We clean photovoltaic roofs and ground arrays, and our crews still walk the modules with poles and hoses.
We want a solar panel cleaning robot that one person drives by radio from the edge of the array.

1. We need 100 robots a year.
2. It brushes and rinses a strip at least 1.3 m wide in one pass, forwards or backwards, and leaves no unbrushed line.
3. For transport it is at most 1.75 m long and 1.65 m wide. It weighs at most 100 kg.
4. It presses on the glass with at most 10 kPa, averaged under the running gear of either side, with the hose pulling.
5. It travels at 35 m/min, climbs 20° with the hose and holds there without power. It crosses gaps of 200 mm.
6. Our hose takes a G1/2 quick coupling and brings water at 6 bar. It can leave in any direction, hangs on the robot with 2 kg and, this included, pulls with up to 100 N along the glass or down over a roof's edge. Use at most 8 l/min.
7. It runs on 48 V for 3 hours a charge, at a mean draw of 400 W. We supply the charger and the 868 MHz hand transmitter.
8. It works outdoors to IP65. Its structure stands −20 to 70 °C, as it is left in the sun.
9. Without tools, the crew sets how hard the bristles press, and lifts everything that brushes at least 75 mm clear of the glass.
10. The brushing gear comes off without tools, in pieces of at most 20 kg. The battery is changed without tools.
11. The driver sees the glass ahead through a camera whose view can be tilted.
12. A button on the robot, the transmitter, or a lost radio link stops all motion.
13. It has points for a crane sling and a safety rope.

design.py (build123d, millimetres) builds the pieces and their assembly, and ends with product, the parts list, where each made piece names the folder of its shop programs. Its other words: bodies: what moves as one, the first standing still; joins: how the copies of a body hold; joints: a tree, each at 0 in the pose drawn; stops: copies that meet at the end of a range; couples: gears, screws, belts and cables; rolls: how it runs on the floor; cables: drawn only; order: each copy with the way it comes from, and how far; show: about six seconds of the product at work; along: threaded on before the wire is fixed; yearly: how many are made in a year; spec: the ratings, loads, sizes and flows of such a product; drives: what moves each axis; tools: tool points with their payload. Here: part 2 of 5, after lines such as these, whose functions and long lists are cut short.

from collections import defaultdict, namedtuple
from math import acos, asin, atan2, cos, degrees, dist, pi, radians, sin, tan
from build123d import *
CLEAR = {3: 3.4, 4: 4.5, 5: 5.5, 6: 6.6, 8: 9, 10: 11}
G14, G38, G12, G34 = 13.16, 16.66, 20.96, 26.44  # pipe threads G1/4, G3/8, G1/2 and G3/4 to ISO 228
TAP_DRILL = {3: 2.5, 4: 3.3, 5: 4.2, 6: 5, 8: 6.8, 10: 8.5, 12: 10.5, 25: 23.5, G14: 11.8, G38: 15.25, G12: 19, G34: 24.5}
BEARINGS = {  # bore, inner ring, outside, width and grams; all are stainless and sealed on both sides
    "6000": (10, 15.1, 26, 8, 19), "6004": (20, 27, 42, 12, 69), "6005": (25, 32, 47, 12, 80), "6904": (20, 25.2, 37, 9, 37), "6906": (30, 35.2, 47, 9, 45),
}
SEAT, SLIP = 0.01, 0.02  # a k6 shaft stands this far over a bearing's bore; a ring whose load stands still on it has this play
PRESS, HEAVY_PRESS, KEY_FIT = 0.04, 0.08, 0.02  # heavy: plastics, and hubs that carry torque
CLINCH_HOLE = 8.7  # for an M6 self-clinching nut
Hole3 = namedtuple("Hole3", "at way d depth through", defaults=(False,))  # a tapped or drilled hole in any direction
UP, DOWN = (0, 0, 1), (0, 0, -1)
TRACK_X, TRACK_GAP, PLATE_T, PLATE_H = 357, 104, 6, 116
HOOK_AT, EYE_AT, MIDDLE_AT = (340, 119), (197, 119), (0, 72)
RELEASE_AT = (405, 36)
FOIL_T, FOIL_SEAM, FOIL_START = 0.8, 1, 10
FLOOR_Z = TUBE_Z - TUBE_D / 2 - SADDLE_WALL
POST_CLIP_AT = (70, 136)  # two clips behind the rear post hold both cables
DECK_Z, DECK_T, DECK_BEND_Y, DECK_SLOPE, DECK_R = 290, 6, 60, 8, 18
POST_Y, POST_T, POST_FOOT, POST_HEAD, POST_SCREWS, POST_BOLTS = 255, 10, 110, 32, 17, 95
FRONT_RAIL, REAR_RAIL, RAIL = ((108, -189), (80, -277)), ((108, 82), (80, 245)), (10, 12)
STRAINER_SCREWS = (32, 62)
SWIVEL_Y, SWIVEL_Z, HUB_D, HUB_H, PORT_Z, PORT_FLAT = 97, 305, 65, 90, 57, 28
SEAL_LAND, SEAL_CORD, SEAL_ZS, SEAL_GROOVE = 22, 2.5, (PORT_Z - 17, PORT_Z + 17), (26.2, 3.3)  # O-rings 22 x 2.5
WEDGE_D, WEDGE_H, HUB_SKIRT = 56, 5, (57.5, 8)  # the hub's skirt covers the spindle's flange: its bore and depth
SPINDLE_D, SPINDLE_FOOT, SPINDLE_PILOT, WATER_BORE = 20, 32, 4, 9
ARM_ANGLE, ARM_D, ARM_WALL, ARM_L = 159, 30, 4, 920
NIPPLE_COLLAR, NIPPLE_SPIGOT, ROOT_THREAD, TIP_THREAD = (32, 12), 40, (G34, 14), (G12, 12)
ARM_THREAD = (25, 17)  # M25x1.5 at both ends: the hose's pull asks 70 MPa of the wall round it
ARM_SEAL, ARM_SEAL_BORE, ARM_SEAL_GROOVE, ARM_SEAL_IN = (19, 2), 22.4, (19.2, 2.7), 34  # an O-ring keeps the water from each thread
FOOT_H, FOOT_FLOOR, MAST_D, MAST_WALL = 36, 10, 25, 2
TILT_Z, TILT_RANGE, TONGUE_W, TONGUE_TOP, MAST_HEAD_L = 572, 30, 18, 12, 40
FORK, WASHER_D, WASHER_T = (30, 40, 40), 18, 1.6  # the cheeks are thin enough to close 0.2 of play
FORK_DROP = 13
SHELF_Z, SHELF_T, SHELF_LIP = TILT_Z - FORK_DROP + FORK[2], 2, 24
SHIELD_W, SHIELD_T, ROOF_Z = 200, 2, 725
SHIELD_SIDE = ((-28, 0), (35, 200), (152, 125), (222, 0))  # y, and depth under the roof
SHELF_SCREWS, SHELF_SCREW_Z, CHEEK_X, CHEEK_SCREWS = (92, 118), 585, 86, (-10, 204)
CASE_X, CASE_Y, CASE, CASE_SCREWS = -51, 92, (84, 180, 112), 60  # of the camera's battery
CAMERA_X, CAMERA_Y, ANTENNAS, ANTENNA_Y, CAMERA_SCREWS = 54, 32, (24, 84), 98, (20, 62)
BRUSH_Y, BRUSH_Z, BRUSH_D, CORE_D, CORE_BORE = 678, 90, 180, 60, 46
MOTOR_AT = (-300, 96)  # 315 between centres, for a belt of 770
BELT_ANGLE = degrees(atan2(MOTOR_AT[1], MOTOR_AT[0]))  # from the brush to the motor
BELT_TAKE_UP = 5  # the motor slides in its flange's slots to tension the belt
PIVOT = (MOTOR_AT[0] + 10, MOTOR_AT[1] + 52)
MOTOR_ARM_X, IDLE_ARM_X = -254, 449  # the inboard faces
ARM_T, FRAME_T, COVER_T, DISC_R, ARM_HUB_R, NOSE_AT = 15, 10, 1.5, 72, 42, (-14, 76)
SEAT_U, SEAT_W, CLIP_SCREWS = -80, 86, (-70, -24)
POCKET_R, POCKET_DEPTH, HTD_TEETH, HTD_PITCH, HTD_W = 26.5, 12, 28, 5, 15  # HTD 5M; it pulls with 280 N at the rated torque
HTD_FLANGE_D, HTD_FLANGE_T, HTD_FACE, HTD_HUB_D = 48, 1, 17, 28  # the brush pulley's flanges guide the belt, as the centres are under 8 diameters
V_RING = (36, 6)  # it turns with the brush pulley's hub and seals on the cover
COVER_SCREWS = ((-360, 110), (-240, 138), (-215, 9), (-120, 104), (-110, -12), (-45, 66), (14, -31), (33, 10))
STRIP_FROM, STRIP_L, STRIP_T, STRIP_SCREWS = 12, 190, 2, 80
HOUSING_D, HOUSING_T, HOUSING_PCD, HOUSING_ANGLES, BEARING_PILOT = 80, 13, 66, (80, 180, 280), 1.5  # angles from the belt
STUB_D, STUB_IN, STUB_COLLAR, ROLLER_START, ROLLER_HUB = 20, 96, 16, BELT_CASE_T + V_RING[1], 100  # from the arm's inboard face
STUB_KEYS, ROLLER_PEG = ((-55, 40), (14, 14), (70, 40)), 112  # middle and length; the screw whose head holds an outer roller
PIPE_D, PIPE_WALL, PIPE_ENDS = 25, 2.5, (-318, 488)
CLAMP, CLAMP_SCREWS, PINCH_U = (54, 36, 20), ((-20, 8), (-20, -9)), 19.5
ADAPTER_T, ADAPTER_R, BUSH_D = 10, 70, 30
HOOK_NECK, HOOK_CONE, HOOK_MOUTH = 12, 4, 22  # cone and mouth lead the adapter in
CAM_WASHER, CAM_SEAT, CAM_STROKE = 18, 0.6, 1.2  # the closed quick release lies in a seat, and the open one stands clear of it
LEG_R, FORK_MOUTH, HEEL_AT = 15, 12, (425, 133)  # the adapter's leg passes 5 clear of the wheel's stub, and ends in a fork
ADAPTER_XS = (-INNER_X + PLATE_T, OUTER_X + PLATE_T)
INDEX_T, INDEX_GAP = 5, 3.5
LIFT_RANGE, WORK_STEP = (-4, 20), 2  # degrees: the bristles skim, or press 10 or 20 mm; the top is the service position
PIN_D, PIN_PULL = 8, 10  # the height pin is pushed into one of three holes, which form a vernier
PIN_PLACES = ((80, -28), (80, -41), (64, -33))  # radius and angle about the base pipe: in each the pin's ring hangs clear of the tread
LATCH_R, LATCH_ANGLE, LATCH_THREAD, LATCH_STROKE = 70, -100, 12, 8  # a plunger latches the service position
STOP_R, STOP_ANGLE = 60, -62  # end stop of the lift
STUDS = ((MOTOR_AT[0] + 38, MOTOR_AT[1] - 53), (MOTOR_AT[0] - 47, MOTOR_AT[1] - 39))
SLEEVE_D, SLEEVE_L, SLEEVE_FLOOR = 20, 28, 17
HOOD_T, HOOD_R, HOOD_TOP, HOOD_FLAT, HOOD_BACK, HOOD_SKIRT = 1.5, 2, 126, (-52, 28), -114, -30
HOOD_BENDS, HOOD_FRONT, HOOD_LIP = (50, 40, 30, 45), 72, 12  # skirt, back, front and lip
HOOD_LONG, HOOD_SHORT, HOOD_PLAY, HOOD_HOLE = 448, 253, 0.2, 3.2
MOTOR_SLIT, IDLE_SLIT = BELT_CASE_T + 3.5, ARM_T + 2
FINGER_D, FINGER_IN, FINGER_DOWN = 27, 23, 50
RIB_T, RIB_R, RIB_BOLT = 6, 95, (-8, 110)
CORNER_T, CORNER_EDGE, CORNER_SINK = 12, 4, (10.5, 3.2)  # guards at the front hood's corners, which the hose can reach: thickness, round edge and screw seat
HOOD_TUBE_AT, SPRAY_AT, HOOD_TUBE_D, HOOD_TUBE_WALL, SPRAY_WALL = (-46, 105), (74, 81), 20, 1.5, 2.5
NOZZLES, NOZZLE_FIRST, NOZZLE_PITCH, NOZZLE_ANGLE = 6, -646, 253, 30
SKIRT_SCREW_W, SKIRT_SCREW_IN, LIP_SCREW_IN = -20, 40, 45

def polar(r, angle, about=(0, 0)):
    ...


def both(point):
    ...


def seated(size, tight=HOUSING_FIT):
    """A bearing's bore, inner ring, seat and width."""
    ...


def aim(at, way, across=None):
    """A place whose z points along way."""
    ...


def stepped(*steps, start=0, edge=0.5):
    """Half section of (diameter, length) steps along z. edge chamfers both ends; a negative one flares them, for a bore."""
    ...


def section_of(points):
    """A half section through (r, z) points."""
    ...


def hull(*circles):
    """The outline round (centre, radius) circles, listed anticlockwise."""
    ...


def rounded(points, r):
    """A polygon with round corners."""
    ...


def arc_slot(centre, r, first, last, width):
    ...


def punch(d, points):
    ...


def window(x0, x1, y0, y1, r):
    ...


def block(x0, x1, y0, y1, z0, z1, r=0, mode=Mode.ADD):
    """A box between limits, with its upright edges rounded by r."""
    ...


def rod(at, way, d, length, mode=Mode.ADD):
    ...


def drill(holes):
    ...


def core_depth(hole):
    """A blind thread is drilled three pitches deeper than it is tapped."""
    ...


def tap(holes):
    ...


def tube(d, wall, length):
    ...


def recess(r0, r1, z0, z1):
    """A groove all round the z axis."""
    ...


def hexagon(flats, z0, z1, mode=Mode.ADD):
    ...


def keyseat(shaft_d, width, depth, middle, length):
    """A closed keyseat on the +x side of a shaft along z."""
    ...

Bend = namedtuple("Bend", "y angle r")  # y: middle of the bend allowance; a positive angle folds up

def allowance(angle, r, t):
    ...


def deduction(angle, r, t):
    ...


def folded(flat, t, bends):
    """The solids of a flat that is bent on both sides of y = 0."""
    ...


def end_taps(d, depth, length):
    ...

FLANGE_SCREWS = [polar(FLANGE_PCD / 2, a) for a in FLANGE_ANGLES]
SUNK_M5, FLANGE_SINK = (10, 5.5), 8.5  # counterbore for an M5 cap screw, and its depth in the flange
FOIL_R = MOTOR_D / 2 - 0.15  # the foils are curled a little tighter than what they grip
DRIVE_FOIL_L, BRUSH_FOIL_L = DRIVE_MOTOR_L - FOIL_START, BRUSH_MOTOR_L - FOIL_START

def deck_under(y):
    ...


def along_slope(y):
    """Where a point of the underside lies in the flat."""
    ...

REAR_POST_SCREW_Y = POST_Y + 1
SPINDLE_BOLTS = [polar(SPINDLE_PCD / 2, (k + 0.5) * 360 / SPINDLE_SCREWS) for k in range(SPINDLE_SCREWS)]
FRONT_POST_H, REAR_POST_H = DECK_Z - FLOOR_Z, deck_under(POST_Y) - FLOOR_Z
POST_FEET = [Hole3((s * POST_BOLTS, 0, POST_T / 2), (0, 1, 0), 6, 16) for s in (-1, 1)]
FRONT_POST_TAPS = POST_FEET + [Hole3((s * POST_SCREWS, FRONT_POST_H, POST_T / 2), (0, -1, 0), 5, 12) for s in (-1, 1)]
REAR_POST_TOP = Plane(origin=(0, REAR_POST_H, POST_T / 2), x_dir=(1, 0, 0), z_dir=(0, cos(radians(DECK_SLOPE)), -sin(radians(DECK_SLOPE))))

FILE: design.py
REAR_POST_TAPS = POST_FEET + [Hole3(tuple(REAR_POST_TOP.from_local_coords((s * POST_SCREWS, along_slope(REAR_POST_SCREW_Y) - along_slope(POST_Y), 0))), tuple(-REAR_POST_TOP.z_dir), 5, 12) for s in (-1, 1)]
REAR_POST_TAPS += [Hole3((x, z - FLOOR_Z, 0), UP, 4, POST_T, True) for x, z in both(POST_CLIP_AT)]


def post_outline(height):
    half = [(POST_FOOT - 30, 0), (POST_FOOT, 0), (POST_FOOT, 70), (POST_HEAD, 110), (POST_HEAD, height)]
    with BuildSketch(mode=Mode.PRIVATE) as outline:
        Polygon(*half, *[(-x, y) for x, y in reversed(half)], (-POST_FOOT + 30, 55), (0, 88), (POST_FOOT - 30, 55), align=None)
        fillet([v for v in outline.vertices() if 0 < v.Y < height - 1], 12)
        window(-15, 15, 112, height - 26, 12)
    return outline.sketch


def make_front_post():
    with BuildPart() as post:
        extrude(post_outline(FRONT_POST_H), POST_T, dir=UP)
        tap(FRONT_POST_TAPS)
    return post.part


def make_rear_post():
    with BuildPart() as post:
        extrude(post_outline(REAR_POST_H + 1.5), POST_T, dir=UP)
        split(bisect_by=REAR_POST_TOP, keep=Keep.BOTTOM)
        tap(REAR_POST_TAPS)
    return post.part


RAIL_END = 8


def rail_taps(ends, cross=()):
    """A rail lies along x from its first screw, with its top on z = 0."""
    return [*(Hole3((x, 0, 0), DOWN, 5, RAIL[1], True) for x in (0, dist(*ends))), *(Hole3((x, -RAIL[0] / 2, -RAIL[1] / 2), (0, 1, 0), 5, RAIL[0], True) for x in cross)]


def make_front_rail():
    with BuildPart() as rail:
        block(-RAIL_END, dist(*FRONT_RAIL) + RAIL_END, -RAIL[0] / 2, RAIL[0] / 2, -RAIL[1], 0)
        tap(rail_taps(FRONT_RAIL))
    return rail.part


def make_rear_rail():
    with BuildPart() as rail:
        block(-RAIL_END, dist(*REAR_RAIL) + RAIL_END, -RAIL[0] / 2, RAIL[0] / 2, -RAIL[1], 0)
        tap(rail_taps(REAR_RAIL, STRAINER_SCREWS))
    return rail.part


# ================================================================ hose swivel (z = 0 is the lower bearing's underside)
# The hose's 104 N m ask 1.3 kN of each bearing, and 69 MPa of the spindle at the lower one. Four screws at 7 kN clamp its flange
# on machined and anodised faces, with no paint between them
HARD_COAT = 0.05  # half of it grows outward, so the hub's bores are cut this much wider
LOWER_BORE, LOWER_RING, LOWER_SEAT, LOWER_BEARING = seated("6005", -SLIP - HARD_COAT)
UPPER_BORE, UPPER_RING, UPPER_SEAT, UPPER_BEARING = seated("6904", -SLIP - HARD_COAT)
DECK_UPRIGHT = DECK_T / cos(radians(DECK_SLOPE))
SPINDLE_BASE = deck_under(SWIVEL_Y) + DECK_UPRIGHT + WEDGE_H - SWIVEL_Z  # its flange stands here on the upper wedge
SPINDLE_ENDS = (SPINDLE_BASE - SPINDLE_FOOT, HUB_H + SPINDLE_PILOT)
GALLERY, HUB_GALLERY = (20.6, 10), (27, 26)  # the water gallery: neck on the spindle and groove in the hub, diameter and width
RAMP, LAND_END = 3, SEAL_ZS[1] + 3.5  # the O-rings slide on over ramps, and no bearing is pressed over their land
SPINDLE_TAPS = [Hole3((0, 0, SPINDLE_ENDS[0]), UP, G14, 11), Hole3((0, 0, SPINDLE_ENDS[1]), DOWN, 8, 15)]
WATER_WAY = Hole3((0, 0, SPINDLE_ENDS[0]), UP, WATER_BORE, PORT_Z + 4 - SPINDLE_ENDS[0])
SPINDLE_PORT = [Hole3((GALLERY[0] / 2, 0, PORT_Z), (-1, 0, 0), 7, GALLERY[0], True)]
SPINDLE_FLANGE = (WEDGE_D, -SPINDLE_BASE - 1)
FLANGE_TAPS = [Hole3((*p, SPINDLE_BASE), UP, 6, SPINDLE_FLANGE[1], True) for p in SPINDLE_BOLTS]
WEDGE_HOLES = [Hole3((*p, 0), UP, CLEAR[6], 2 * WEDGE_H, True) for p in SPINDLE_BOLTS]
WEDGE_RING = (SPINDLE_D, WEDGE_D, 2 * WEDGE_H)


def make_wedge():
    """One lies on each side of the sloping plate; their bores are the spindle's pilot."""
    with BuildPart() as wedge:
        tube(WEDGE_D, (WEDGE_D - SPINDLE_D) / 2, 2 * WEDGE_H)
        split(bisect_by=Plane((0, 0, WEDGE_H), z_dir=(0, sin(radians(DECK_SLOPE)), cos(radians(DECK_SLOPE)))), keep=Keep.BOTTOM)
        drill(WEDGE_HOLES)
    return wedge.part


def make_spindle():
    lower, land, neck, upper = (LOWER_BORE + SEAT) / 2, SEAL_LAND / 2, GALLERY[0] / 2, (UPPER_BORE + SEAT) / 2
    z0, z1 = PORT_Z - GALLERY[1] / 2, PORT_Z + GALLERY[1] / 2
    with BuildPart() as spindle:
        revolve(stepped((SPINDLE_D - 0.1, SPINDLE_FOOT), SPINDLE_FLANGE, (LOWER_RING - 0.5, 1), (2 * lower, LOWER_BEARING + 2), start=SPINDLE_ENDS[0], edge=1), Axis.Z)
        revolve(section_of([(0, LOWER_BEARING), (lower - 1, LOWER_BEARING + 2), (land, LOWER_BEARING + 2 + RAMP), (land, z0 - RAMP), (neck, z0), (neck, z1), (land, z1 + RAMP), (land, LAND_END),
                            (upper, LAND_END + RAMP), (upper, SPINDLE_ENDS[1] - 1), (upper - 1, SPINDLE_ENDS[1]), (0, SPINDLE_ENDS[1])]), Axis.Z)
        tap(SPINDLE_TAPS + FLANGE_TAPS)
        drill([WATER_WAY, *SPINDLE_PORT])
    return spindle.part


HUB_BORE, HUB_RELIEFS = SEAL_LAND + 0.2 + HARD_COAT, ((42, 22), (32, 3))  # the reliefs lie between bearings and seals
HUB_PORT = Hole3((PORT_FLAT, 0, PORT_Z), (-1, 0, 0), G34, ROOT_THREAD[1] + 2)
HUB_PORT_CORE, PORT_SEAL, PORT_FACE = HUB_PORT.depth + 3, (27.2, 3), 36
PORT_MOUTH, PORT_LEAD_ANGLE, PORT_EDGE_R = 28.2, 20, 0.2  # a cone with rounded edges leads the O-ring into its recess, to ISO 3601-2
WEEP_HOLES = [Hole3((-HUB_D / 2, 0, z), (1, 0, 0), 2.5, HUB_D / 2 - 14, True) for z in (LOWER_BEARING + 2, HUB_H - UPPER_BEARING - HUB_RELIEFS[1][1] / 2)]


def port_recess():
    """Half section of the seal's recess and its lead-in. z = 0 is the port's face, and z runs into the hub."""
    seat, mouth, rim, deep = PORT_SEAL[0] / 2, PORT_MOUTH / 2, PORT_MOUTH / 2 + 1, PORT_SEAL[1]
    cone = (mouth - seat) / tan(radians(PORT_LEAD_ANGLE))
    section = section_of([(0, -1), (rim, -1), (rim, 0), (mouth, 0), (seat, cone), (seat, deep), (0, deep)])
    return section.fillet_2d(PORT_EDGE_R, [v for v in section.vertices() if 0 < v.X < rim and v.Z < deep])


def make_swivel_hub():
    """Hard anodised all over: gallery, grooves and port stand in water beside stainless steel."""
    lower, upper = HUB_RELIEFS
    middle = HUB_H - LOWER_BEARING - UPPER_BEARING - lower[1] - upper[1]
    with BuildPart() as hub:
        revolve(stepped((HUB_D, HUB_SKIRT[1] + HUB_H), start=-HUB_SKIRT[1], edge=2), Axis.Z)
        rod((0, 0, 0), DOWN, *HUB_SKIRT, Mode.SUBTRACT)
        revolve(stepped((LOWER_SEAT, LOWER_BEARING), lower, (HUB_BORE, middle), upper, (UPPER_SEAT, UPPER_BEARING), edge=-0.5), Axis.Z, mode=Mode.SUBTRACT)
        drill(Hole3((0, 0, z - SEAL_GROOVE[1] / 2), UP, *SEAL_GROOVE) for z in SEAL_ZS)
        drill([Hole3((0, 0, PORT_Z - HUB_GALLERY[1] / 2), UP, *HUB_GALLERY), *WEEP_HOLES])
        block(PORT_FLAT, HUB_D, -HUB_D, HUB_D, PORT_Z - PORT_FACE / 2, PORT_Z + PORT_FACE / 2, mode=Mode.SUBTRACT)
        drill([HUB_PORT, HUB_PORT._replace(d=TAP_DRILL[G34], depth=HUB_PORT_CORE)])
        add(aim(HUB_PORT.at, HUB_PORT.way) * Solid.revolve(port_recess(), 360, Axis.Z), mode=Mode.SUBTRACT)
    return hub.part


NIPPLE_BORE, NIPPLE_FLATS, NIPPLE_SEAT = 10, 27, 4  # the flats stop short of the seat
NIPPLE_RELIEFS = {G34: (24, 3), G12: (18, 3), ARM_THREAD[0]: (23, 3)}
NIPPLE_SEAL_Z = NIPPLE_COLLAR[1] + ARM_SEAL_IN
NIPPLE_GROOVE = (NIPPLE_SEAL_Z - ARM_SEAL_GROOVE[1] / 2, NIPPLE_SEAL_Z + ARM_SEAL_GROOVE[1] / 2)
NIPPLE_THREAD = Hole3((0, 0, NIPPLE_COLLAR[1]), UP, *ARM_THREAD)
ARM_TAPS = end_taps(ARM_THREAD[0], ARM_THREAD[1] + 3, ARM_L)
ARM_SOCKET_L = NIPPLE_SPIGOT + 2


def arm_nipple(d, length):
    """z = 0 is the face that seats. The spigot screws into the arm up to the collar, and its nose carries the O-ring."""
    relief, collar, undercut = NIPPLE_RELIEFS[d], NIPPLE_COLLAR[1], NIPPLE_RELIEFS[ARM_THREAD[0]]
    with BuildPart() as nipple:
        revolve(stepped((d, length - relief[1]), relief, NIPPLE_COLLAR, undercut, (ARM_SEAL_BORE - 0.1, NIPPLE_SPIGOT - undercut[1]), start=-length, edge=1), Axis.Z)
        revolve(stepped((ARM_THREAD[0], ARM_THREAD[1] - undercut[1]), start=collar + undercut[1], edge=0), Axis.Z)
        recess(ARM_SEAL_GROOVE[0] / 2, ARM_D / 2, *NIPPLE_GROOVE)
        for y0 in (NIPPLE_FLATS / 2, -NIPPLE_FLATS / 2 - 5):
            block(-20, 20, y0, y0 + 5, NIPPLE_SEAT, collar, mode=Mode.SUBTRACT)
        drill([Hole3((0, 0, -length), UP, NIPPLE_BORE, length + collar + NIPPLE_SPIGOT)])
    return nipple.part


def make_root_nipple():
    """G3/4 to ISO 1179, sealed by an O-ring in its relief. Tightened to 100 N m, its collar stays shut under the hose's pull."""
    return arm_nipple(*ROOT_THREAD)


def make_arm_nipple():
    """G1/2 male, for the hose coupling."""
    return arm_nipple(*TIP_THREAD)


def arm_socket():
    """Half section of an end's bore. The O-ring passes the thread's core, and a cone of 15 degrees leads it into its seat."""
    core, seat, deep = TAP_DRILL[ARM_THREAD[0]] / 2, ARM_SEAL_BORE / 2, core_depth(ARM_TAPS[0])
    cone = deep + (core - seat) / tan(radians(15))
    return section_of([(0, 0), (core + 0.5, 0), (core, 0.5), (core, deep), (seat, cone), (seat, ARM_SOCKET_L), (0, ARM_SOCKET_L)])


def make_arm_blank():
    with BuildPart() as blank:
        tube(ARM_D, ARM_WALL, ARM_L)
        for hole in ARM_TAPS:
            add(aim(hole.at, hole.way) * Solid.revolve(arm_socket(), 360, Axis.Z), mode=Mode.SUBTRACT)
    return blank.part


def make_hose_arm():
    with BuildPart() as arm:
        add(make_arm_blank())
        drill(ARM_TAPS)
    return arm.part


# ================================================================ camera mast
FOOT_SCREW_ZS = (FOOT_FLOOR + 6, FOOT_H - 7)
FOOT_D, LOCK_WASHER = (48, 40), (8.7, 13.5, 2)
FOOT_TAPS = [Hole3((0, FOOT_D[0] / 2, z), (0, -1, 0), 6, FOOT_D[0] / 2 - 11.5, True) for z in FOOT_SCREW_ZS]
FOOT_PLAY = 0.2  # the foot seats on the spindle's end, so its screw does not load the bearings
FOOT_SEAT = SPINDLE_PILOT - FOOT_PLAY
MAST_Z = SWIVEL_Z + HUB_H + FOOT_PLAY + FOOT_FLOOR
MAST_L = TILT_Z + TONGUE_TOP - MAST_HEAD_L - MAST_Z
TONGUE_ROOT = -FORK_DROP - 12
FORK_GAP = TONGUE_W + 2 * WASHER_T
FORK_BRIDGE = TONGUE_TOP * cos(radians(TILT_RANGE)) + MAST_D / 2 * sin(radians(TILT_RANGE)) + 0.05  # it meets the tongue at both ends of the tilt
FORK_SCREWS, FORK_R = 12, 3
FORK_TAPS = [Hole3((0, s * FORK_SCREWS, FORK[2] - FORK_DROP), DOWN, 5, FORK[2] - FORK_DROP - FORK_BRIDGE, True) for s in (-1, 1)]


def make_mast_foot():
    with BuildPart() as foot:
        ring = (UPPER_RING - 0.3) / 2
        revolve(section_of([(0, 0), (ring, 0), (ring, 1), (FOOT_D[0] / 2, 1), (FOOT_D[0] / 2, 8), (FOOT_D[1] / 2, FOOT_H - 1), (FOOT_D[1] / 2 - 1, FOOT_H), (0, FOOT_H)]), Axis.Z)
        revolve(stepped((UPPER_BORE + 0.1, FOOT_SEAT), (CLEAR[8], FOOT_FLOOR - FOOT_SEAT), (MAST_D + 0.2, FOOT_H - FOOT_FLOOR), edge=-0.3), Axis.Z, mode=Mode.SUBTRACT)
        tap(FOOT_TAPS)
    return foot.part


def make_mast():
    with BuildPart() as mast:
        tube(MAST_D, MAST_WALL, MAST_L)
    return mast.part


MAST_HEAD_BORE = [Hole3((TONGUE_W / 2, 0, 0), (-1, 0, 0), 6.2, TONGUE_W, True)]


def make_mast_head():
    """z = 0 is the tilt axis."""
    with BuildPart() as head:
        revolve(stepped((MAST_D - 2 * MAST_WALL - 0.25, 25), (MAST_D, MAST_HEAD_L), start=TONGUE_TOP - MAST_HEAD_L - 25, edge=0), Axis.Z)
        for x0 in (TONGUE_W / 2, -TONGUE_W / 2 - 5):
            block(x0, x0 + 5, -15, 15, TONGUE_ROOT, TONGUE_TOP, mode=Mode.SUBTRACT)
        drill(MAST_HEAD_BORE)
    return head.part


FORK_BORE = [Hole3((FORK[0] / 2, 0, 0), (-1, 0, 0), 6.2, FORK[0], True)]
FORK_NUT_HOLE = [Hole3((FORK[0] / 2, 0, 0), (-1, 0, 0), CLINCH_HOLE, (FORK[0] - FORK_GAP) / 2, True)]


def make_tilt_fork():
    with BuildPart() as fork:
        block(-FORK[0] / 2, FORK[0] / 2, -FORK[1] / 2, FORK[1] / 2, -FORK_DROP, FORK[2] - FORK_DROP, FORK_R)
        block(-FORK_GAP / 2, FORK_GAP / 2, -FORK[1], FORK[1], -FORK_DROP, FORK_BRIDGE, mode=Mode.SUBTRACT)
        drill(FORK_BORE + FORK_NUT_HOLE)
        tap(FORK_TAPS)
    return fork.part


def shelf_flat():
    """Drawn with the robot's y along x, so the robot's x is -y here."""
    cut, half = deduction(90, SHELF_T, SHELF_T), SHIELD_W / 2 - SHIELD_T
    edge, y0, y1 = half + SHELF_LIP - cut, SWIVEL_Y - FORK[1] / 2, SHELF_SCREWS[1] + 12
    front, rear = CASE_Y - CASE_SCREWS - 15, CASE_Y + CASE_SCREWS + 15
    with BuildSketch(mode=Mode.PRIVATE) as flat:
        add(rounded([(y0, -edge), (y1, -edge), (y1, 15), (rear, 25), (rear, half - 16), (y1, half - 16), (y1, edge), (y0, edge), (y0, half - 16), (front, half - 16), (front, 25), (y0, 15)], 3))
        punch(CLEAR[5], [(SWIVEL_Y + s * FORK_SCREWS, 0) for s in (-1, 1)])
        punch(CLEAR[4], [(CASE_Y + s * CASE_SCREWS, -CASE_X) for s in (-1, 1)])
        punch(CLEAR[4], [(y, s * (half - cut + SHELF_Z + SHELF_T - SHELF_SCREW_Z)) for y in SHELF_SCREWS for s in (-1, 1)])
    return flat.sketch, [Bend(s * (half - cut / 2), -90, SHELF_T) for s in (-1, 1)]


def make_camera_shelf():
    flat, bends = shelf_flat()
    with BuildPart() as shelf:
        add(folded(flat, SHELF_T, bends))
    return shelf.part


def shield_side(edge):
    """A side's outline in the flat, and its screw holes; edge is where the side would have no depth."""
    return [(y, edge + max(depth, 10)) for y, depth in SHIELD_SIDE], [(y, edge + ROOF_Z - SHELF_SCREW_Z) for y in SHELF_SCREWS]


SHIELD_CUT = deduction(90, SHIELD_T, SHIELD_T)


def shield_flat():
    """The roof and the right side, drawn with the robot's y along x, so the robot's x is -y here."""
    outline, screws = ([(y, -d) for y, d in points] for points in shield_side(SHIELD_W / 2 - SHIELD_CUT))
    with BuildSketch(mode=Mode.PRIVATE) as flat:
        add(rounded([*outline, (outline[-1][0], SHIELD_W / 2), (outline[0][0], SHIELD_W / 2)], 4))
        punch(CLEAR[4], [*screws, *((y, -CAMERA_X) for y in CAMERA_SCREWS), *((y, CHEEK_X) for y in CHEEK_SCREWS)])
        punch(12, [(62, 42)])
        for x in ANTENNAS:
            window(ANTENNA_Y - 10, ANTENNA_Y + 34, -x - 7, -x + 7, 6.5)
    return flat.sketch, [Bend(SHIELD_CUT / 2 - SHIELD_W / 2, -90, SHIELD_T)]


def cheek_flat():
    """The left side is screwed under the roof, as the brake can't fold so deep a U."""
    reach = SHIELD_W / 2 - CHEEK_X
    outline, screws = shield_side(reach - SHIELD_CUT - SHIELD_T)
    with BuildSketch(mode=Mode.PRIVATE) as flat:
        add(rounded([*outline[::-1], (outline[0][0], -8), (outline[-1][0], -8)], 4))
        punch(CLEAR[4], [*screws, *((y, 0) for y in CHEEK_SCREWS)])
    return flat.sketch, [Bend(reach - SHIELD_CUT / 2, -90, SHIELD_T)]


def make_shield_cheek():
    flat, bends = cheek_flat()
    with BuildPart() as cheek:
        add(folded(flat, SHIELD_T, bends))
    return cheek.part


def make_camera_shield():
    flat, bends = shield_flat()
    with BuildPart() as shield:
        add(folded(flat, SHIELD_T, bends))
    return shield.part


# ================================================================ brush module: arms and drive
_, BRUSH_RING, BRUSH_SEAT, BRUSH_BEARING = seated("6004")
PILOT_SEAT = BEARINGS["6004"][2] + 0.05  # the bearing's proud end slips into the arm
HOUSING_SCREWS = [polar(HOUSING_PCD / 2, BELT_ANGLE + a) for a in HOUSING_ANGLES]
ARM_CLAMP_SCREWS = [(PIVOT[0] + u, PIVOT[1] + w) for u, w in CLAMP_SCREWS]
ARM_FLANGE_SCREWS = [(MOTOR_AT[0] + u, MOTOR_AT[1] + w) for u, w in FLANGE_SCREWS]
NOSE_R = SEAT_W - NOSE_AT[1]
EDGE_ANGLE = degrees(atan2(NOSE_AT[1] - MOTOR_AT[1], NOSE_AT[0] - MOTOR_AT[0]) + acos((DISC_R - NOSE_R) / dist(NOSE_AT, MOTOR_AT)))  # the top edge faces this way
ARM_EDGE = Plane(origin=(*polar(DISC_R, EDGE_ANGLE, MOTOR_AT), ARM_T / 2), x_dir=(*polar(1, EDGE_ANGLE - 90), 0), z_dir=(*polar(1, EDGE_ANGLE), 0))
STRIP_MIDDLE = STRIP_FROM + STRIP_L / 2
SHAFT_HOLE, MOTOR_HOLE = HTD_HUB_D + 1, HTD_FLANGE_D + 2
ARM_POCKET = (((MOTOR_AT[0] + 102, MOTOR_AT[1] - 28), 50), ((-84, 29), 34))
SPACER_D = 14  # the studs clamp through spacers, not through the plastic frame
FRAME_HOLE_NEAR, FRAME_HOLE_FAR = 4.5, 6.5  # the spacers locate the frame, and its screw holes let it grow from there with heat
FRAME_HOLES = [Hole3((*p, 0), UP, FRAME_HOLE_NEAR if p[0] < MOTOR_AT[0] / 2 else FRAME_HOLE_FAR, FRAME_T, True) for p in COVER_SCREWS]
DRAIN = Hole3((0, -ARM_HUB_R, FRAME_T / 2), (0, 1, 0), 3, ARM_HUB_R - POCKET_R + 0.5, True)  # at the belt case's lowest point


def arm_outline():
    with BuildSketch(mode=Mode.PRIVATE) as outline:
        add(hull((MOTOR_AT, DISC_R), ((0, 0), ARM_HUB_R), (NOSE_AT, NOSE_R)))
        window(SEAT_U - 4, 50, SEAT_W, SEAT_W + 60, 3)  # seat of the hood clip
    return outline.sketch


def belt_pocket():
    """The belt's room in the motor arm."""
    return hull((polar(BELT_TAKE_UP / 2, BELT_ANGLE, MOTOR_AT), POCKET_R), ((0, 0), POCKET_R))


def arm_pocket():
    """Lightens an arm from its hidden side."""
    return hull(*ARM_POCKET)


def through_taps(points, d, t):
    return [Hole3((*p, 0), UP, d, t, True) for p in points]


def clip_taps(t):
    return [Hole3((u, SEAT_W, t / 2), (0, -1, 0), 5, 15) for u in CLIP_SCREWS]


IDLE_ARM_TAPS = through_taps(HOUSING_SCREWS + ARM_CLAMP_SCREWS, 5, ARM_T)
MOTOR_ARM_TAPS = [*IDLE_ARM_TAPS, *through_taps(ARM_FLANGE_SCREWS, 6, ARM_T), *(Hole3((*p, 0), UP, 3, 10) for p in COVER_SCREWS)]
MOTOR_ARM_EDGE_TAPS = [*clip_taps(ARM_T), *(Hole3(tuple(ARM_EDGE.from_local_coords((STRIP_MIDDLE + s * STRIP_SCREWS, 0, 0))), tuple(-ARM_EDGE.z_dir), 3, 8) for s in (-1, 1))]

def arm_blank():
    with BuildSketch(mode=Mode.PRIVATE) as blank:
        add(arm_outline())
        punch(MOTOR_HOLE, [MOTOR_AT])
        punch(SHAFT_HOLE, [(0, 0)])
        punch(PIPE_D + 0.2, [PIVOT])
        punch(CLEAR[8], STUDS)
    return blank.sketch


def make_motor_arm():
    """z = 0 is the outboard face, on which the frame lies."""
    with BuildPart() as arm:
        extrude(arm_blank(), ARM_T, dir=UP)
        for pocket in (belt_pocket(), arm_pocket()):
            extrude(pocket, POCKET_DEPTH, dir=UP, mode=Mode.SUBTRACT)
        drill([Hole3((0, 0, ARM_T), DOWN, PILOT_SEAT, BEARING_PILOT)])
        tap(MOTOR_ARM_TAPS + MOTOR_ARM_EDGE_TAPS)
    return arm.part


def make_idle_arm():
    """z = 0 is the inboard face."""
    with BuildPart() as arm:
        extrude(arm_blank(), ARM_T, dir=UP)
        extrude(arm_pocket(), POCKET_DEPTH, dir=UP, mode=Mode.SUBTRACT)
        drill([Hole3((0, 0, 0), UP, PILOT_SEAT, BEARING_PILOT)])
        tap(IDLE_ARM_TAPS + clip_taps(ARM_T))
    return arm.part


def cover_outline():
    with BuildSketch(mode=Mode.PRIVATE) as outline:
        add(arm_outline())
        punch(PIPE_D + 1, [PIVOT])
        punch(SPACER_D + 0.5, STUDS)
    return outline.sketch


def frame_outline():
    with BuildSketch(mode=Mode.PRIVATE) as outline:
        add(cover_outline())
        add([belt_pocket(), arm_pocket()], mode=Mode.SUBTRACT)
    return outline.sketch


def make_belt_frame():
    """It slides on non-setting sealant between arm and cover."""
    with BuildPart() as frame:
        extrude(frame_outline(), FRAME_T, dir=UP)
        drill([*FRAME_HOLES, DRAIN])
    return frame.part


def make_belt_cover():
    with BuildPart() as cover:
        with BuildSketch():
            add(cover_outline())
            punch(CLEAR[3], COVER_SCREWS)
            punch(SHAFT_HOLE + 1, [(0, 0)])
        extrude(amount=COVER_T)
    return cover.part


def make_edge_strip():
    with BuildPart() as strip:
        with BuildSketch():
            with Locations((0, FRAME_T / 2)):
                RectangleRounded(STRIP_L, ARM_T + FRAME_T, 2)
            punch(CLEAR[3], both((STRIP_SCREWS, 0)))
        extrude(amount=STRIP_T)
    return strip.part


HOUSING_HOLES = [polar(HOUSING_PCD / 2, a) for a in HOUSING_ANGLES]
STUB_BAR = BRUSH_RING - 2
HOUSING_RELIEF, HOUSING_LIP = (36, 1), STUB_BAR + 0.6  # the lip closes round the shaft's collar, ahead of the bearing's seal


def sunk_screws(points, t):
    """Through holes and counterbores for M5 cap screws."""
    return [Hole3((*p, t), DOWN, CLEAR[5], t, True) for p in points], [Hole3((*p, t), DOWN, *SUNK_M5) for p in points]


def make_bearing_housing():
    """z = 0 lies on the arm; the bearing stands proud and centres it there."""
    seat = BRUSH_BEARING - BEARING_PILOT
    with BuildPart() as housing:
        revolve(stepped((HOUSING_D, HOUSING_T)), Axis.Z)
        revolve(stepped((BRUSH_SEAT, seat), HOUSING_RELIEF, (HOUSING_LIP, HOUSING_T - seat - HOUSING_RELIEF[1]), edge=-0.5), Axis.Z, mode=Mode.SUBTRACT)
        drill(h for row in sunk_screws(HOUSING_HOLES, HOUSING_T) for h in row)
    return housing.part


STUB_END, STUB_CENTRE = ROLLER_START + ROLLER_HUB - 0.5, 4  # each end has a centre hole for the tailstock
PEG_SEAT = Hole3((-STUB_D / 2, 0, ROLLER_PEG), (1, 0, 0), 10.5, 1.6)
PEG_TAP = Hole3((PEG_SEAT.depth - STUB_D / 2, 0, ROLLER_PEG), (1, 0, 0), 6, STUB_D - PEG_SEAT.depth, True)
STUB_KEYWAY, STUB_KEYSEAT = (6, STUB_D / 2 + 2.8), 3.5  # DIN 6885


def make_stub_shaft():
    """z = 0 is the arm's inboard face, and z points outboard."""
    slide = STUB_D - 0.04
    with BuildPart() as stub:
        revolve(stepped((slide, STUB_IN - STUB_COLLAR), (STUB_BAR, STUB_COLLAR - BRUSH_BEARING + BEARING_PILOT), (STUB_D + SEAT, BRUSH_BEARING - 0.5),
                        (slide, STUB_END - BEARING_PILOT + 0.5), start=-STUB_IN, edge=1), Axis.Z)
        for middle, length in STUB_KEYS:
            keyseat(STUB_D, STUB_KEYWAY[0], STUB_KEYSEAT, middle, length)
        drill([PEG_SEAT])
        tap([PEG_TAP])
        for z, way in ((-STUB_IN, 1), (STUB_END, -1)):
            revolve(section_of([(0, z), (STUB_CENTRE / 2, z), (0, z + way * STUB_CENTRE / 2)]), Axis.Z, mode=Mode.SUBTRACT)
    return stub.part


SHAFT_SPACER_L = ROLLER_START - BEARING_PILOT


def make_shaft_spacer():
    """Its land bears on the inner ring, and it fills the idle arm's hole to a narrow gap."""
    with BuildPart() as spacer:
        revolve(stepped((BRUSH_RING - 1, 1), (HTD_HUB_D, SHAFT_SPACER_L - 1), edge=0.3), Axis.Z)
        revolve(stepped((STUB_D + 0.1, SHAFT_SPACER_L), edge=-0.3), Axis.Z, mode=Mode.SUBTRACT)
    return spacer.part


# ================================================================ brush module: suspension
def make_base_pipe():
    with BuildPart() as pipe:
        tube(PIPE_D, PIPE_WALL, PIPE_ENDS[1] - PIPE_ENDS[0])
    return pipe.part


CLAMP_SLIT, CLAMP_R, PINCH_SINK = 2, 4, 6
PINCH_TAP = [Hole3((PINCH_U, -CLAMP[1] / 2, CLAMP[2] / 2), (0, 1, 0), 5, (CLAMP[1] - CLAMP_SLIT) / 2, True)]
PINCH_HOLES = [Hole3((PINCH_U, CLAMP[1] / 2, CLAMP[2] / 2), (0, -1, 0), d, depth) for d, depth in ((CLEAR[5], CLAMP[1] / 2), (SUNK_M5[0], PINCH_SINK))]


def make_pipe_clamp():
    u, w, t = CLAMP
    with BuildPart() as clamp:
        block(-u / 2, u / 2, -w / 2, w / 2, 0, t, CLAMP_R)
        drill([Hole3((0, 0, 0), UP, PIPE_D, t), *PINCH_HOLES])
        block(0, u, -CLAMP_SLIT / 2, CLAMP_SLIT / 2, 0, t, mode=Mode.SUBTRACT)
        drill(h for row in sunk_screws(CLAMP_SCREWS, t) for h in row)
        tap(PINCH_TAP)
    return clamp.part


def on_module(point):
    """A point of the track plate, from the brush axis."""
    return (point[0] - BRUSH_Y, point[1] - BRUSH_Z)


HOOK, RELEASE = on_module(HOOK_AT), on_module(RELEASE_AT)
PIN_HOLES = [polar(r, a, PIVOT) for r, a in PIN_PLACES]
LATCH, STOP_PIN = polar(LATCH_R, LATCH_ANGLE, PIVOT), polar(STOP_R, STOP_ANGLE, PIVOT)
ADAPTER_TAPS = [Hole3((*LATCH, ADAPTER_T), DOWN, LATCH_THREAD, ADAPTER_T, True)]
ADAPTER_BORES = [Hole3((*p, ADAPTER_T), DOWN, d, ADAPTER_T, True) for points, d in (([STOP_PIN], PIN_D - SLIP), (PIN_HOLES, PIN_D + 0.1)) for p in points]
RELEASE_SEAT = Hole3((*RELEASE, ADAPTER_T), DOWN, CAM_WASHER + 0.5, CAM_SEAT)


def dropout(at, width, straight, mouth, depth):
    """A slot that is open downward, and flares to its mouth."""
    flank = [(width / 2, 0), (width / 2, -straight), (mouth / 2, -depth), (mouth / 2, -2 * depth)]
    punch(width, [at])
    Polygon(*((at[0] - a, at[1] + b) for a, b in flank), *((at[0] + a, at[1] + b) for a, b in reversed(flank)), align=None, mode=Mode.SUBTRACT)


def adapter_outline():
    """It drops straight on: the hook takes the weight, and the fork of its leg passes over the stud of the open quick release."""
    with BuildSketch(mode=Mode.PRIVATE) as outline:
        add(hull((MOTOR_AT, ADAPTER_R), (HOOK, 21), (on_module(HEEL_AT), 14), (PIN_HOLES[0], 15)))
        add(hull((RELEASE, LEG_R), ((RELEASE[0] - 6, MOTOR_AT[1] - 50), LEG_R + 6)))
        fillet([v for v in outline.vertices() if RELEASE[1] + LEG_R < v.Y < HOOK[1] and abs(v.X - RELEASE[0]) < 2 * LEG_R], 6)
        add(hull((PIVOT, BUSH_D / 2 + 6), (MOTOR_AT, ADAPTER_R - 10)))
        dropout(HOOK, HOOK_NECK + 0.3, 8, HOOK_MOUTH, 20)
        dropout((RELEASE[0], RELEASE[1] + 0.3), CLEAR[6], 8, FORK_MOUTH, LEG_R - 1)
        add(arc_slot(MOTOR_AT, 44, 128, 205, 28), mode=Mode.SUBTRACT)
        add(arc_slot(MOTOR_AT, 46, 28, 42, 20), mode=Mode.SUBTRACT)
        add(arc_slot(MOTOR_AT, 48, 272, 305, 22), mode=Mode.SUBTRACT)
        punch(26, [(MOTOR_AT[0] + 4, MOTOR_AT[1] + 12)])
        punch(BUSH_D, [PIVOT])
    return outline.sketch


def make_adapter():
    with BuildPart() as adapter:
        extrude(adapter_outline(), ADAPTER_T, dir=UP)
        drill([*ADAPTER_BORES, RELEASE_SEAT])
        tap(ADAPTER_TAPS)
    return adapter.part


HOOK_THREAD, HOOK_RELIEF, HOOK_GAP, HOOK_KEY = 18, (6.4, 2), ADAPTER_T + 0.3, 6
HOOK_TOP = HOOK_GAP + HOOK_CONE + 1
HOOK_SOCKET = Hole3((0, 0, HOOK_TOP), DOWN, HOOK_KEY, 7)


def make_hook_screw():
    """z = 0 bears on the side plate."""
    neck = HOOK_NECK / 2
    with BuildPart() as screw:
        revolve(stepped((8, HOOK_THREAD - HOOK_RELIEF[1]), HOOK_RELIEF, (HOOK_NECK, HOOK_TOP), start=-HOOK_THREAD, edge=0.8), Axis.Z)
        revolve(section_of([(0, HOOK_GAP), (neck, HOOK_GAP), (neck + HOOK_CONE, HOOK_GAP + HOOK_CONE), (neck + HOOK_CONE, HOOK_TOP), (0, HOOK_TOP)]), Axis.Z)
        drill([HOOK_SOCKET])
        hexagon(HOOK_KEY + 0.1, HOOK_TOP - HOOK_SOCKET.depth + 2, HOOK_TOP, Mode.SUBTRACT)
    return screw.part


BUSH_FLANGE = INDEX_GAP + INDEX_T - 0.3


def make_pivot_bush():
    """z = 0 bears on the adapter. The motor arm or a collar stands before its flange, so it can't creep out."""
    with BuildPart() as bush:
        revolve(stepped((BUSH_D + HEAVY_PRESS, ADAPTER_T - 0.2), (BUSH_D + 8, BUSH_FLANGE), start=0.2 - ADAPTER_T), Axis.Z)
        revolve(stepped((PIPE_D + 0.3, ADAPTER_T - 0.2 + BUSH_FLANGE), start=0.2 - ADAPTER_T, edge=-0.5), Axis.Z, mode=Mode.SUBTRACT)
    return bush.part


# Each adapter hole meets its own index hole at one work height. The plunger rides on the plate, and finds its hole at the top of the lift.
INDEX_HOLES = [*(polar(r, a + k * WORK_STEP, PIVOT) for k, (r, a) in enumerate(PIN_PLACES)), polar(LATCH_R, LATCH_ANGLE - LIFT_RANGE[1], PIVOT)]
INDEX_BORES = [Hole3((*p, INDEX_T), DOWN, PIN_D + play, INDEX_T, True) for p, play in zip(INDEX_HOLES, (0.1, 0.1, 0.1, 0.6))]
INDEX_TAPS = [Hole3((*p, INDEX_T), DOWN, 8, INDEX_T, True) for p in STUDS]


def make_index_plate():
    stop_ends = [STOP_ANGLE - end for end in LIFT_RANGE[::-1]]
    with BuildPart() as plate:
        with BuildSketch():
            add(hull((STUDS[1], 9), (STUDS[0], 10), (INDEX_HOLES[0], 11), (INDEX_HOLES[2], 10), (INDEX_HOLES[3], 11)))
            for hole in INDEX_BORES:
                punch(hole.d, [hole.at[:2]])
            add(arc_slot(PIVOT, STOP_R, stop_ends[0] + 0.2, stop_ends[1] - 0.2, PIN_D + 0.6), mode=Mode.SUBTRACT)
            add(hull(((MOTOR_AT[0] - 24, MOTOR_AT[1] - 33), 8), ((MOTOR_AT[0] + 34, MOTOR_AT[1] - 30), 12)), mode=Mode.SUBTRACT)
        extrude(amount=INDEX_T)
        tap(INDEX_TAPS)
    return plate.part


IDLE_GAP = IDLE_ARM_X - ADAPTER_XS[1] - ADAPTER_T
INDEX_SPACER = (CLEAR[8], 18, IDLE_GAP - INDEX_GAP - INDEX_T)  # bore, diameter and length
COVER_SPACER, PIVOT_SPACER = (CLEAR[8], SPACER_D, FRAME_T + COVER_T), (PIPE_D + 0.3, 32, IDLE_GAP - 0.3)


def spacer(bore, d, length):
    with BuildPart() as piece:
        revolve(stepped((d, length)), Axis.Z)
        drill([Hole3((0, 0, 0), UP, bore, length)])
    return piece.part


def make_index_spacer():
    return spacer(*INDEX_SPACER)


def make_cover_spacer():
    return spacer(*COVER_SPACER)


def make_pivot_spacer():
    """It sets the idle adapter, and the idle arm behind it, on the base pipe."""
    return spacer(*PIVOT_SPACER)


SLEEVE_BORE = 15


def make_stud_sleeve():
    with BuildPart() as sleeve:
        revolve(stepped((SLEEVE_D, SLEEVE_L)), Axis.Z)
        revolve(stepped((CLEAR[8], SLEEVE_FLOOR), (SLEEVE_BORE, SLEEVE_L - SLEEVE_FLOOR), edge=0), Axis.Z, mode=Mode.SUBTRACT)
    return sleeve.part


FOIL_PIPE_R = PIPE_D / 2
FOIL_LEAN = degrees(asin((FOIL_R - FOIL_PIPE_R) / dist(PIVOT, MOTOR_AT)))
FOIL_SIDE = dist(PIVOT, MOTOR_AT) * cos(radians(FOIL_LEAN))


def brush_foil_flat():
    """It wraps the base pipe (+y) and the motor (-y), and closes on the far side."""
    turns = ((1, 180 - 2 * FOIL_LEAN, FOIL_PIPE_R), (-1, 180 + 2 * FOIL_LEAN, FOIL_R))
    ends = [s * (FOIL_SIDE + allowance(angle, r, FOIL_T) - FOIL_SEAM / 2) for s, angle, r in turns]
    with BuildSketch(mode=Mode.PRIVATE) as flat:
        with Locations((0, ends[1])):
            Rectangle(BRUSH_FOIL_L - FOIL_START, ends[0] - ends[1], align=(Align.MIN, Align.MIN))
    return flat.sketch, [Bend(s * (FOIL_SIDE + allowance(angle, r, FOIL_T)) / 2, angle, r) for s, angle, r in turns]


def make_brush_foil():
    flat, bends = brush_foil_flat()
    with BuildPart() as foil:
        add(folded(flat, FOIL_T, bends))
    return foil.part


# ================================================================ brush module: hood
def hood_line():
    """The hood's outside, from the skirt's edge over the top to the lip."""
    back = (HOOD_BACK, HOOD_TOP - (HOOD_FLAT[0] - HOOD_BACK) * tan(radians(HOOD_BENDS[1])))
    front = polar(HOOD_FRONT, -HOOD_BENDS[2], (HOOD_FLAT[1], HOOD_TOP))
    return [(HOOD_BACK, HOOD_SKIRT), back, (HOOD_FLAT[0], HOOD_TOP), (HOOD_FLAT[1], HOOD_TOP), front, polar(HOOD_LIP, -HOOD_BENDS[2] - HOOD_BENDS[3], front)]


HOOD_LINE = hood_line()
HOOD_LEGS = [dist(a, b) for a, b in zip(HOOD_LINE, HOOD_LINE[1:])]
HOOD_SCREWS = ((0, 28), (0, 84), (1, 18), (2, 26), (3, 26))  # leg, and distance along it
HOOD_MIDDLE = IDLE_ARM_X - (IDLE_SLIT - ARM_T) / 2 - HOOD_LONG - HOOD_SHORT
HOOD_START = HOOD_MIDDLE - MOTOR_SLIT - HOOD_LONG
HOOD_PARTS = [(HOOD_START, HOOD_LONG), (HOOD_MIDDLE, HOOD_LONG), (HOOD_MIDDLE + HOOD_LONG, HOOD_SHORT), (IDLE_ARM_X + (ARM_T + IDLE_SLIT) / 2, HOOD_SHORT)]
HOOD_END = sum(HOOD_PARTS[-1])
HOOD_L = HOOD_END - HOOD_START


def on_hood(leg, along, inward=0):
    """A point (u, w) of the hood and its outward direction."""
    a, b = HOOD_LINE[leg], HOOD_LINE[leg + 1]
    way = degrees(atan2(b[1] - a[1], b[0] - a[0]))
    return polar(-inward, way + 90, polar(along, way, a)), polar(1, way + 90)


def in_hood_flat(leg, along):
    """Where such a point lies in the flat, whose y = 0 is over the brush axis."""
    run = lambda leg, along: sum(HOOD_LEGS[:leg]) - sum(deduction(a, HOOD_R, HOOD_T) for a in HOOD_BENDS[:leg]) + along
    return run(leg, along) - run(2, -HOOD_FLAT[0])


LIP_SCREW = (3, (SPRAY_AT[0] - HOOD_FLAT[1]) * cos(radians(HOOD_BENDS[2])) + (HOOD_TOP - SPRAY_AT[1]) * sin(radians(HOOD_BENDS[2])))  # over the spray pipe


def lip_screws(length):
    return [LIP_SCREW_IN, *[length / 2] * (length == HOOD_LONG), length - LIP_SCREW_IN]


def hood_flat(length):
    y0, y1 = in_hood_flat(0, 0), in_hood_flat(4, HOOD_LIP)
    with BuildSketch(mode=Mode.PRIVATE) as flat:
        with Locations((length / 2, (y0 + y1) / 2)):
            RectangleRounded(length - 2 * HOOD_PLAY, y1 - y0, 2)
        punch(HOOD_HOLE, [(x, in_hood_flat(*s)) for x in (RIB_T / 2, length - RIB_T / 2) for s in HOOD_SCREWS])
        punch(CLEAR[3], [(x, in_hood_flat(0, SKIRT_SCREW_W - HOOD_SKIRT)) for x in (SKIRT_SCREW_IN, length - SKIRT_SCREW_IN)])
        punch(CLEAR[3], [(x, in_hood_flat(*LIP_SCREW)) for x in lip_screws(length)])
        punch(FINGER_D, [(x, in_hood_flat(3, FINGER_DOWN)) for x in (FINGER_IN, length - FINGER_IN)])
    bends = [Bend(in_hood_flat(k + 1, 0) + deduction(a, HOOD_R, HOOD_T) / 2, -a, HOOD_R) for k, a in enumerate(HOOD_BENDS)]
    return flat.sketch, [bends[k] for k in (3, 0, 2, 1)]


def make_long_hood():
    flat, bends = hood_flat(HOOD_LONG)
    with BuildPart() as hood:
        add(folded(flat, HOOD_T, bends))
    return hood.part


def make_short_hood():
    flat, bends = hood_flat(HOOD_SHORT)
    with BuildPart() as hood:
        add(folded(flat, HOOD_T, bends))
    return hood.part


RIB_TAPS = [Hole3((*at, RIB_T / 2), (-way[0], -way[1], 0), 3, 8) for at, way in (on_hood(*s, HOOD_T) for s in HOOD_SCREWS)]
RIB_SET_WAY = (0, *polar(1, 90 - HOOD_BENDS[2]))  # square to the hood's front
RIB_SET_TAP = Hole3((*polar(HOOD_TUBE_D / 2 + 5, 90 - HOOD_BENDS[2], SPRAY_AT), RIB_T / 2), (-RIB_SET_WAY[1], -RIB_SET_WAY[2], 0), 3, 7, True)  # holds the spray pipe's angle


def rib_outline():
    inside = [on_hood(k + 1, HOOD_T * tan(radians(a / 2)), HOOD_T)[0] for k, a in enumerate(HOOD_BENDS)]
    with BuildSketch(mode=Mode.PRIVATE) as outline:
        add(rounded([on_hood(0, 2, HOOD_T)[0], *inside, on_hood(4, 36, HOOD_T)[0], (50, 52), (-60, HOOD_SKIRT + 2)], 4))
        Circle(RIB_R, mode=Mode.SUBTRACT)
        punch(HOOD_TUBE_D + 0.4, [HOOD_TUBE_AT, SPRAY_AT])
        punch(CLEAR[5], [RIB_BOLT])
    return outline.sketch


def make_hood_rib():
    with BuildPart() as rib:
        with BuildSketch():
            add(rib_outline())
            add(arc_slot((0, 0), 109, 72, 85, 11), mode=Mode.SUBTRACT)
            add(arc_slot((0, 0), 112, 128, 134, 16), mode=Mode.SUBTRACT)
            punch(10, [polar(113, 148)])
        extrude(amount=RIB_T)
        tap([*RIB_TAPS, RIB_SET_TAP])
    return rib.part


CLIP_GRIP = 12


def hood_clip(width, screws):
    """It fills a slit between two ribs, and stands on the arm, whose middle is at z = screws."""
    with BuildPart() as clip:
        with BuildSketch():
            add(rib_outline())
            with Locations((SEAT_U, SEAT_W)):
                Rectangle(NOSE_AT[0] - SEAT_U, 8, align=(Align.MIN, Align.MIN))
                Rectangle(100, 300, align=(Align.MAX, Align.CENTER), mode=Mode.SUBTRACT)
                Rectangle(-SEAT_U, 200, align=(Align.MIN, Align.MAX), mode=Mode.SUBTRACT)
        extrude(amount=width)
        drill(Hole3((u, SEAT_W + start, screws), (0, 1, 0), d, 60) for u in CLIP_SCREWS for d, start in ((CLEAR[5], 0), (11, CLIP_GRIP)))
    return clip.part


def make_wide_clip():
    return hood_clip(MOTOR_SLIT, MOTOR_ARM_X - ARM_T / 2 - HOOD_MIDDLE + MOTOR_SLIT)


def make_narrow_clip():
    return hood_clip(IDLE_SLIT, IDLE_SLIT / 2)


CORNER_HOLES = [*(Hole3((*p, 0), UP, 23, CORNER_T, True) for p in (SPRAY_AT, HOOD_TUBE_AT)), Hole3((*RIB_BOLT, 0), UP, CLEAR[5], CORNER_T, True)]
CORNER_SINKS = [Hole3((*RIB_BOLT, z), way, *CORNER_SINK) for z, way in ((0, UP), (CORNER_T, DOWN))]


def make_corner_guard():
    """The heads of pipe plug and tube cap keep it from turning. It is sunk on both faces, so one part fits either corner."""
    with BuildPart() as guard:
        extrude(hull((SPRAY_AT, 25), ((20, HOOD_TUBE_AT[1]), 29), (HOOD_TUBE_AT, 29)), CORNER_T, dir=UP)
        fillet(guard.edges().group_by(Axis.Z)[0] + guard.edges().group_by(Axis.Z)[-1], CORNER_EDGE)
        drill([Hole3((0, 0, 0), UP, 2 * RIB_R, CORNER_T), *CORNER_HOLES, *CORNER_SINKS])
    return guard.part


def make_hood_tube():
    with BuildPart() as piece:
        tube(HOOD_TUBE_D, HOOD_TUBE_WALL, HOOD_L)
    return piece.part


NOZZLE_XS = [NOZZLE_FIRST + k * NOZZLE_PITCH for k in range(NOZZLES)]
FEED_XS = (HOOD_START + FINGER_IN, HOOD_END - FINGER_IN)
SPRAY_HOLES = [Hole3((*polar(HOOD_TUBE_D / 2, angle), x - HOOD_START), (*polar(-1, angle), 0), d, HOOD_TUBE_D / 2, True)
               for xs, angle, d in ((NOZZLE_XS, NOZZLE_ANGLE - 90, 5), (FEED_XS, 90, 7)) for x in xs]
SPRAY_TAPS = [h._replace(through=True) for h in end_taps(G38, 12, HOOD_L)]


def make_spray_pipe():
    with BuildPart() as pipe:
        tube(HOOD_TUBE_D, SPRAY_WALL, HOOD_L)
        drill(SPRAY_HOLES)
        tap(SPRAY_TAPS)
    return pipe.part


# ================================================================ bought parts: fasteners and bearings
HEADS = {  # diameter and height of the head, and the key
    "ISO4762": {3: (5.5, 3, 2.5), 4: (7, 4, 3), 5: (8.5, 5, 4), 6: (10, 6, 5), 8: (13, 8, 6)},
    "ISO7380": {3: (5.7, 1.65, 2), 4: (7.6, 2.2, 2.5), 5: (9.5, 2.75, 3), 6: (10.5, 3.3, 4), 8: (14, 4.4, 5)},
}
NUTS = {4: (7, 3.2, 5), 5: (8, 4.7, 6.2), 6: (10, 5.2, 7), 8: (13, 6.8, 9.2)}  # ISO 10511: flats, height of the hexagon and overall


def make_screw(standard, d, length):
    head, high, key = HEADS[standard][d]
    r, tip = head / 2, min(0.12 * d, 0.6)
    top = [(r, 0.9 * high), (0.9 * r, high)] if standard == "ISO4762" else [(r, 0.15 * high), (0.9 * r, 0.4 * high), (0.68 * r, 0.75 * high), (0.45 * r, high)]
    with BuildPart() as screw:
        revolve(section_of([(0, -length), (d / 2 - tip, -length), (d / 2, tip - length), (d / 2, 0), (r, 0), *top, (0, high)]), Axis.Z)
        hexagon(key, 0.45 * high, high, Mode.SUBTRACT)
    return screw.part


def make_hexagon_bolt(d, length, flats, high):
    """ISO 4017: threaded up to the head."""
    with BuildPart() as bolt:
        rod((0, 0, 0), DOWN, d, length)
        hexagon(flats, 0, high)
    return bolt.part


def make_set_screw(d, length):
    with BuildPart() as screw:
        revolve(stepped((d, length), start=-length), Axis.Z)
        hexagon(d / 2, -0.4 * length, 0, Mode.SUBTRACT)
    return screw.part


def make_lock_nut(d):
    flats, high, overall = NUTS[d]
    with BuildPart() as nut:
        hexagon(flats, 0, high)
        rod((0, 0, high), UP, 0.93 * flats, overall - high)
        rod((0, 0, 0), UP, d, overall, Mode.SUBTRACT)
    return nut.part


def make_thin_nut(d, flats, high):
    with BuildPart() as nut:
        hexagon(flats, 0, high)
        rod((0, 0, 0), UP, d, high, Mode.SUBTRACT)
    return nut.part


def make_star_knob(d, stud):
    """It has an M6 stud; z = 0 bears on the work."""
    with BuildPart() as knob:
        revolve(stepped((0.35 * d + 2, 0.3 * d), (d, 0.3 * d), edge=1), Axis.Z)
        drill(Hole3((*polar(0.58 * d, 60 * k), 0), UP, 0.35 * d, d) for k in range(6))
        rod((0, 0, 0), DOWN, 6, stud)
    return knob.part


def make_clinch_nut():
    with BuildPart() as nut:
        revolve(stepped((CLINCH_HOLE, 0.9), (11, 4), start=-0.9, edge=0), Axis.Z)
        rod((0, 0, -0.9), UP, 6, 4.9, Mode.SUBTRACT)
    return nut.part


def make_ring(bore, outside, length):
    """Washers and standoffs."""
    with BuildPart() as ring:
        tube(outside, (outside - bore) / 2, length)
    return ring.part


def make_inner_ring(size):
    bore, ring, _, width, _ = BEARINGS[size]
    with BuildPart() as inner:
        rod((0, 0, 0), UP, ring, width)
        revolve(stepped((bore, width), edge=-0.3), Axis.Z, mode=Mode.SUBTRACT)
    return inner.part


def make_outer_ring(size):
    _, ring, outside, width, _ = BEARINGS[size]
    with BuildPart() as outer:
        revolve(stepped((outside, width), edge=0.3), Axis.Z)
        rod((0, 0, 0), UP, ring + 0.6, width, Mode.SUBTRACT)
    return outer.part


def make_dowel(d, length):
    with BuildPart() as dowel:
        revolve(stepped((d, length), edge=0.3), Axis.Z)
    return dowel.part


def make_o_ring(bore, cord):
    with BuildPart() as ring:
        Torus((bore + cord) / 2, cord / 2)
    return ring.part


def make_v_ring():
    """z = 0 is the face on which its lip runs."""
    (d, width), r = V_RING, HTD_HUB_D / 2 - 0.2
    with BuildPart() as ring:
        revolve(section_of([(r, 2), (d / 2 - 0.8, -0.2), (d / 2, -0.2), (r + 1.5, 2.6), (d / 2, 2.6), (d / 2, width), (r, width)]), Axis.Z)
    return ring.part


def make_key(width, length):
    """DIN 6885 A; it lies along z, with its underside on x = 0."""
    with BuildPart() as key:
        with BuildSketch(Plane.YZ):
            SlotOverall(length, width, rotation=90)
        extrude(amount=width)
    return key.part


def make_eye_bolt(d, length, collar, eye):
    with BuildPart() as bolt:
        revolve(stepped((d, length), (collar, 0.3 * collar), start=-length), Axis.Z)
        with Locations((0, 0, 0.5 * eye + 0.5)):
            Torus(0.39 * eye, 0.11 * eye, rotation=(90, 0, 0))
    return bolt.part


def make_snap_link():
    """It lies along x from the middle of its first bow."""
    with BuildPart() as link:
        with BuildLine() as bow:
            add(hull(((0, 0), 16), ((40, 0), 16)).edges())
        path = bow.wire()
        with BuildSketch(Plane(origin=path @ 0, z_dir=path % 0)):
            Circle(4)
        sweep(path=path)
    return link.part


RELEASE_L = ADAPTER_T + PLATE_T + 5


def make_quick_release():
    with BuildPart() as lever:
        revolve(stepped((6, RELEASE_L), (CAM_WASHER, 4), start=-RELEASE_L), Axis.Z)
        rod((0, -7, 12), (0, 1, 0), 18, 14)
        with BuildSketch(Plane.XZ):
            add(hull(((0, 15), 5.5), ((-66, 10), 3)))
        extrude(amount=6, both=True)
    return lever.part


PIN_IN, PIN_BARREL = INDEX_T - 0.5, 20
PIN_L, PIN_HEAD, PIN_RING = ADAPTER_T + INDEX_GAP + PIN_IN, 22, 9


def make_height_pin():
    """z = 0 bears on the adapter. The two balls that lock behind the adapter are left out."""
    with BuildPart() as pin:
        revolve(stepped((PIN_D - 0.06, PIN_L), (12, PIN_HEAD - 2), (18, 4), (7, 4), start=-PIN_L, edge=1), Axis.Z)
        with Locations((0, -PIN_RING - 3, PIN_HEAD)):
            Torus(PIN_RING, 0.8, rotation=(0, 90, 0))
    return pin.part


def make_plunger_body():
    """z = 0 bears on the adapter."""
    with BuildPart() as body:
        revolve(stepped((LATCH_THREAD, ADAPTER_T), (13, PIN_BARREL), start=-ADAPTER_T), Axis.Z)
        rod((0, 0, 0), UP, 18, 8)
        drill(Hole3((*polar(9.6, 30 * k), 0), UP, 2.5, 8) for k in range(12))  # grip
        revolve(stepped((PIN_D, ADAPTER_T + 3), (10.2, LATCH_STROKE + 3), (PIN_D, PIN_BARREL - LATCH_STROKE - 6), start=-ADAPTER_T, edge=0), Axis.Z, mode=Mode.SUBTRACT)
    return body.part
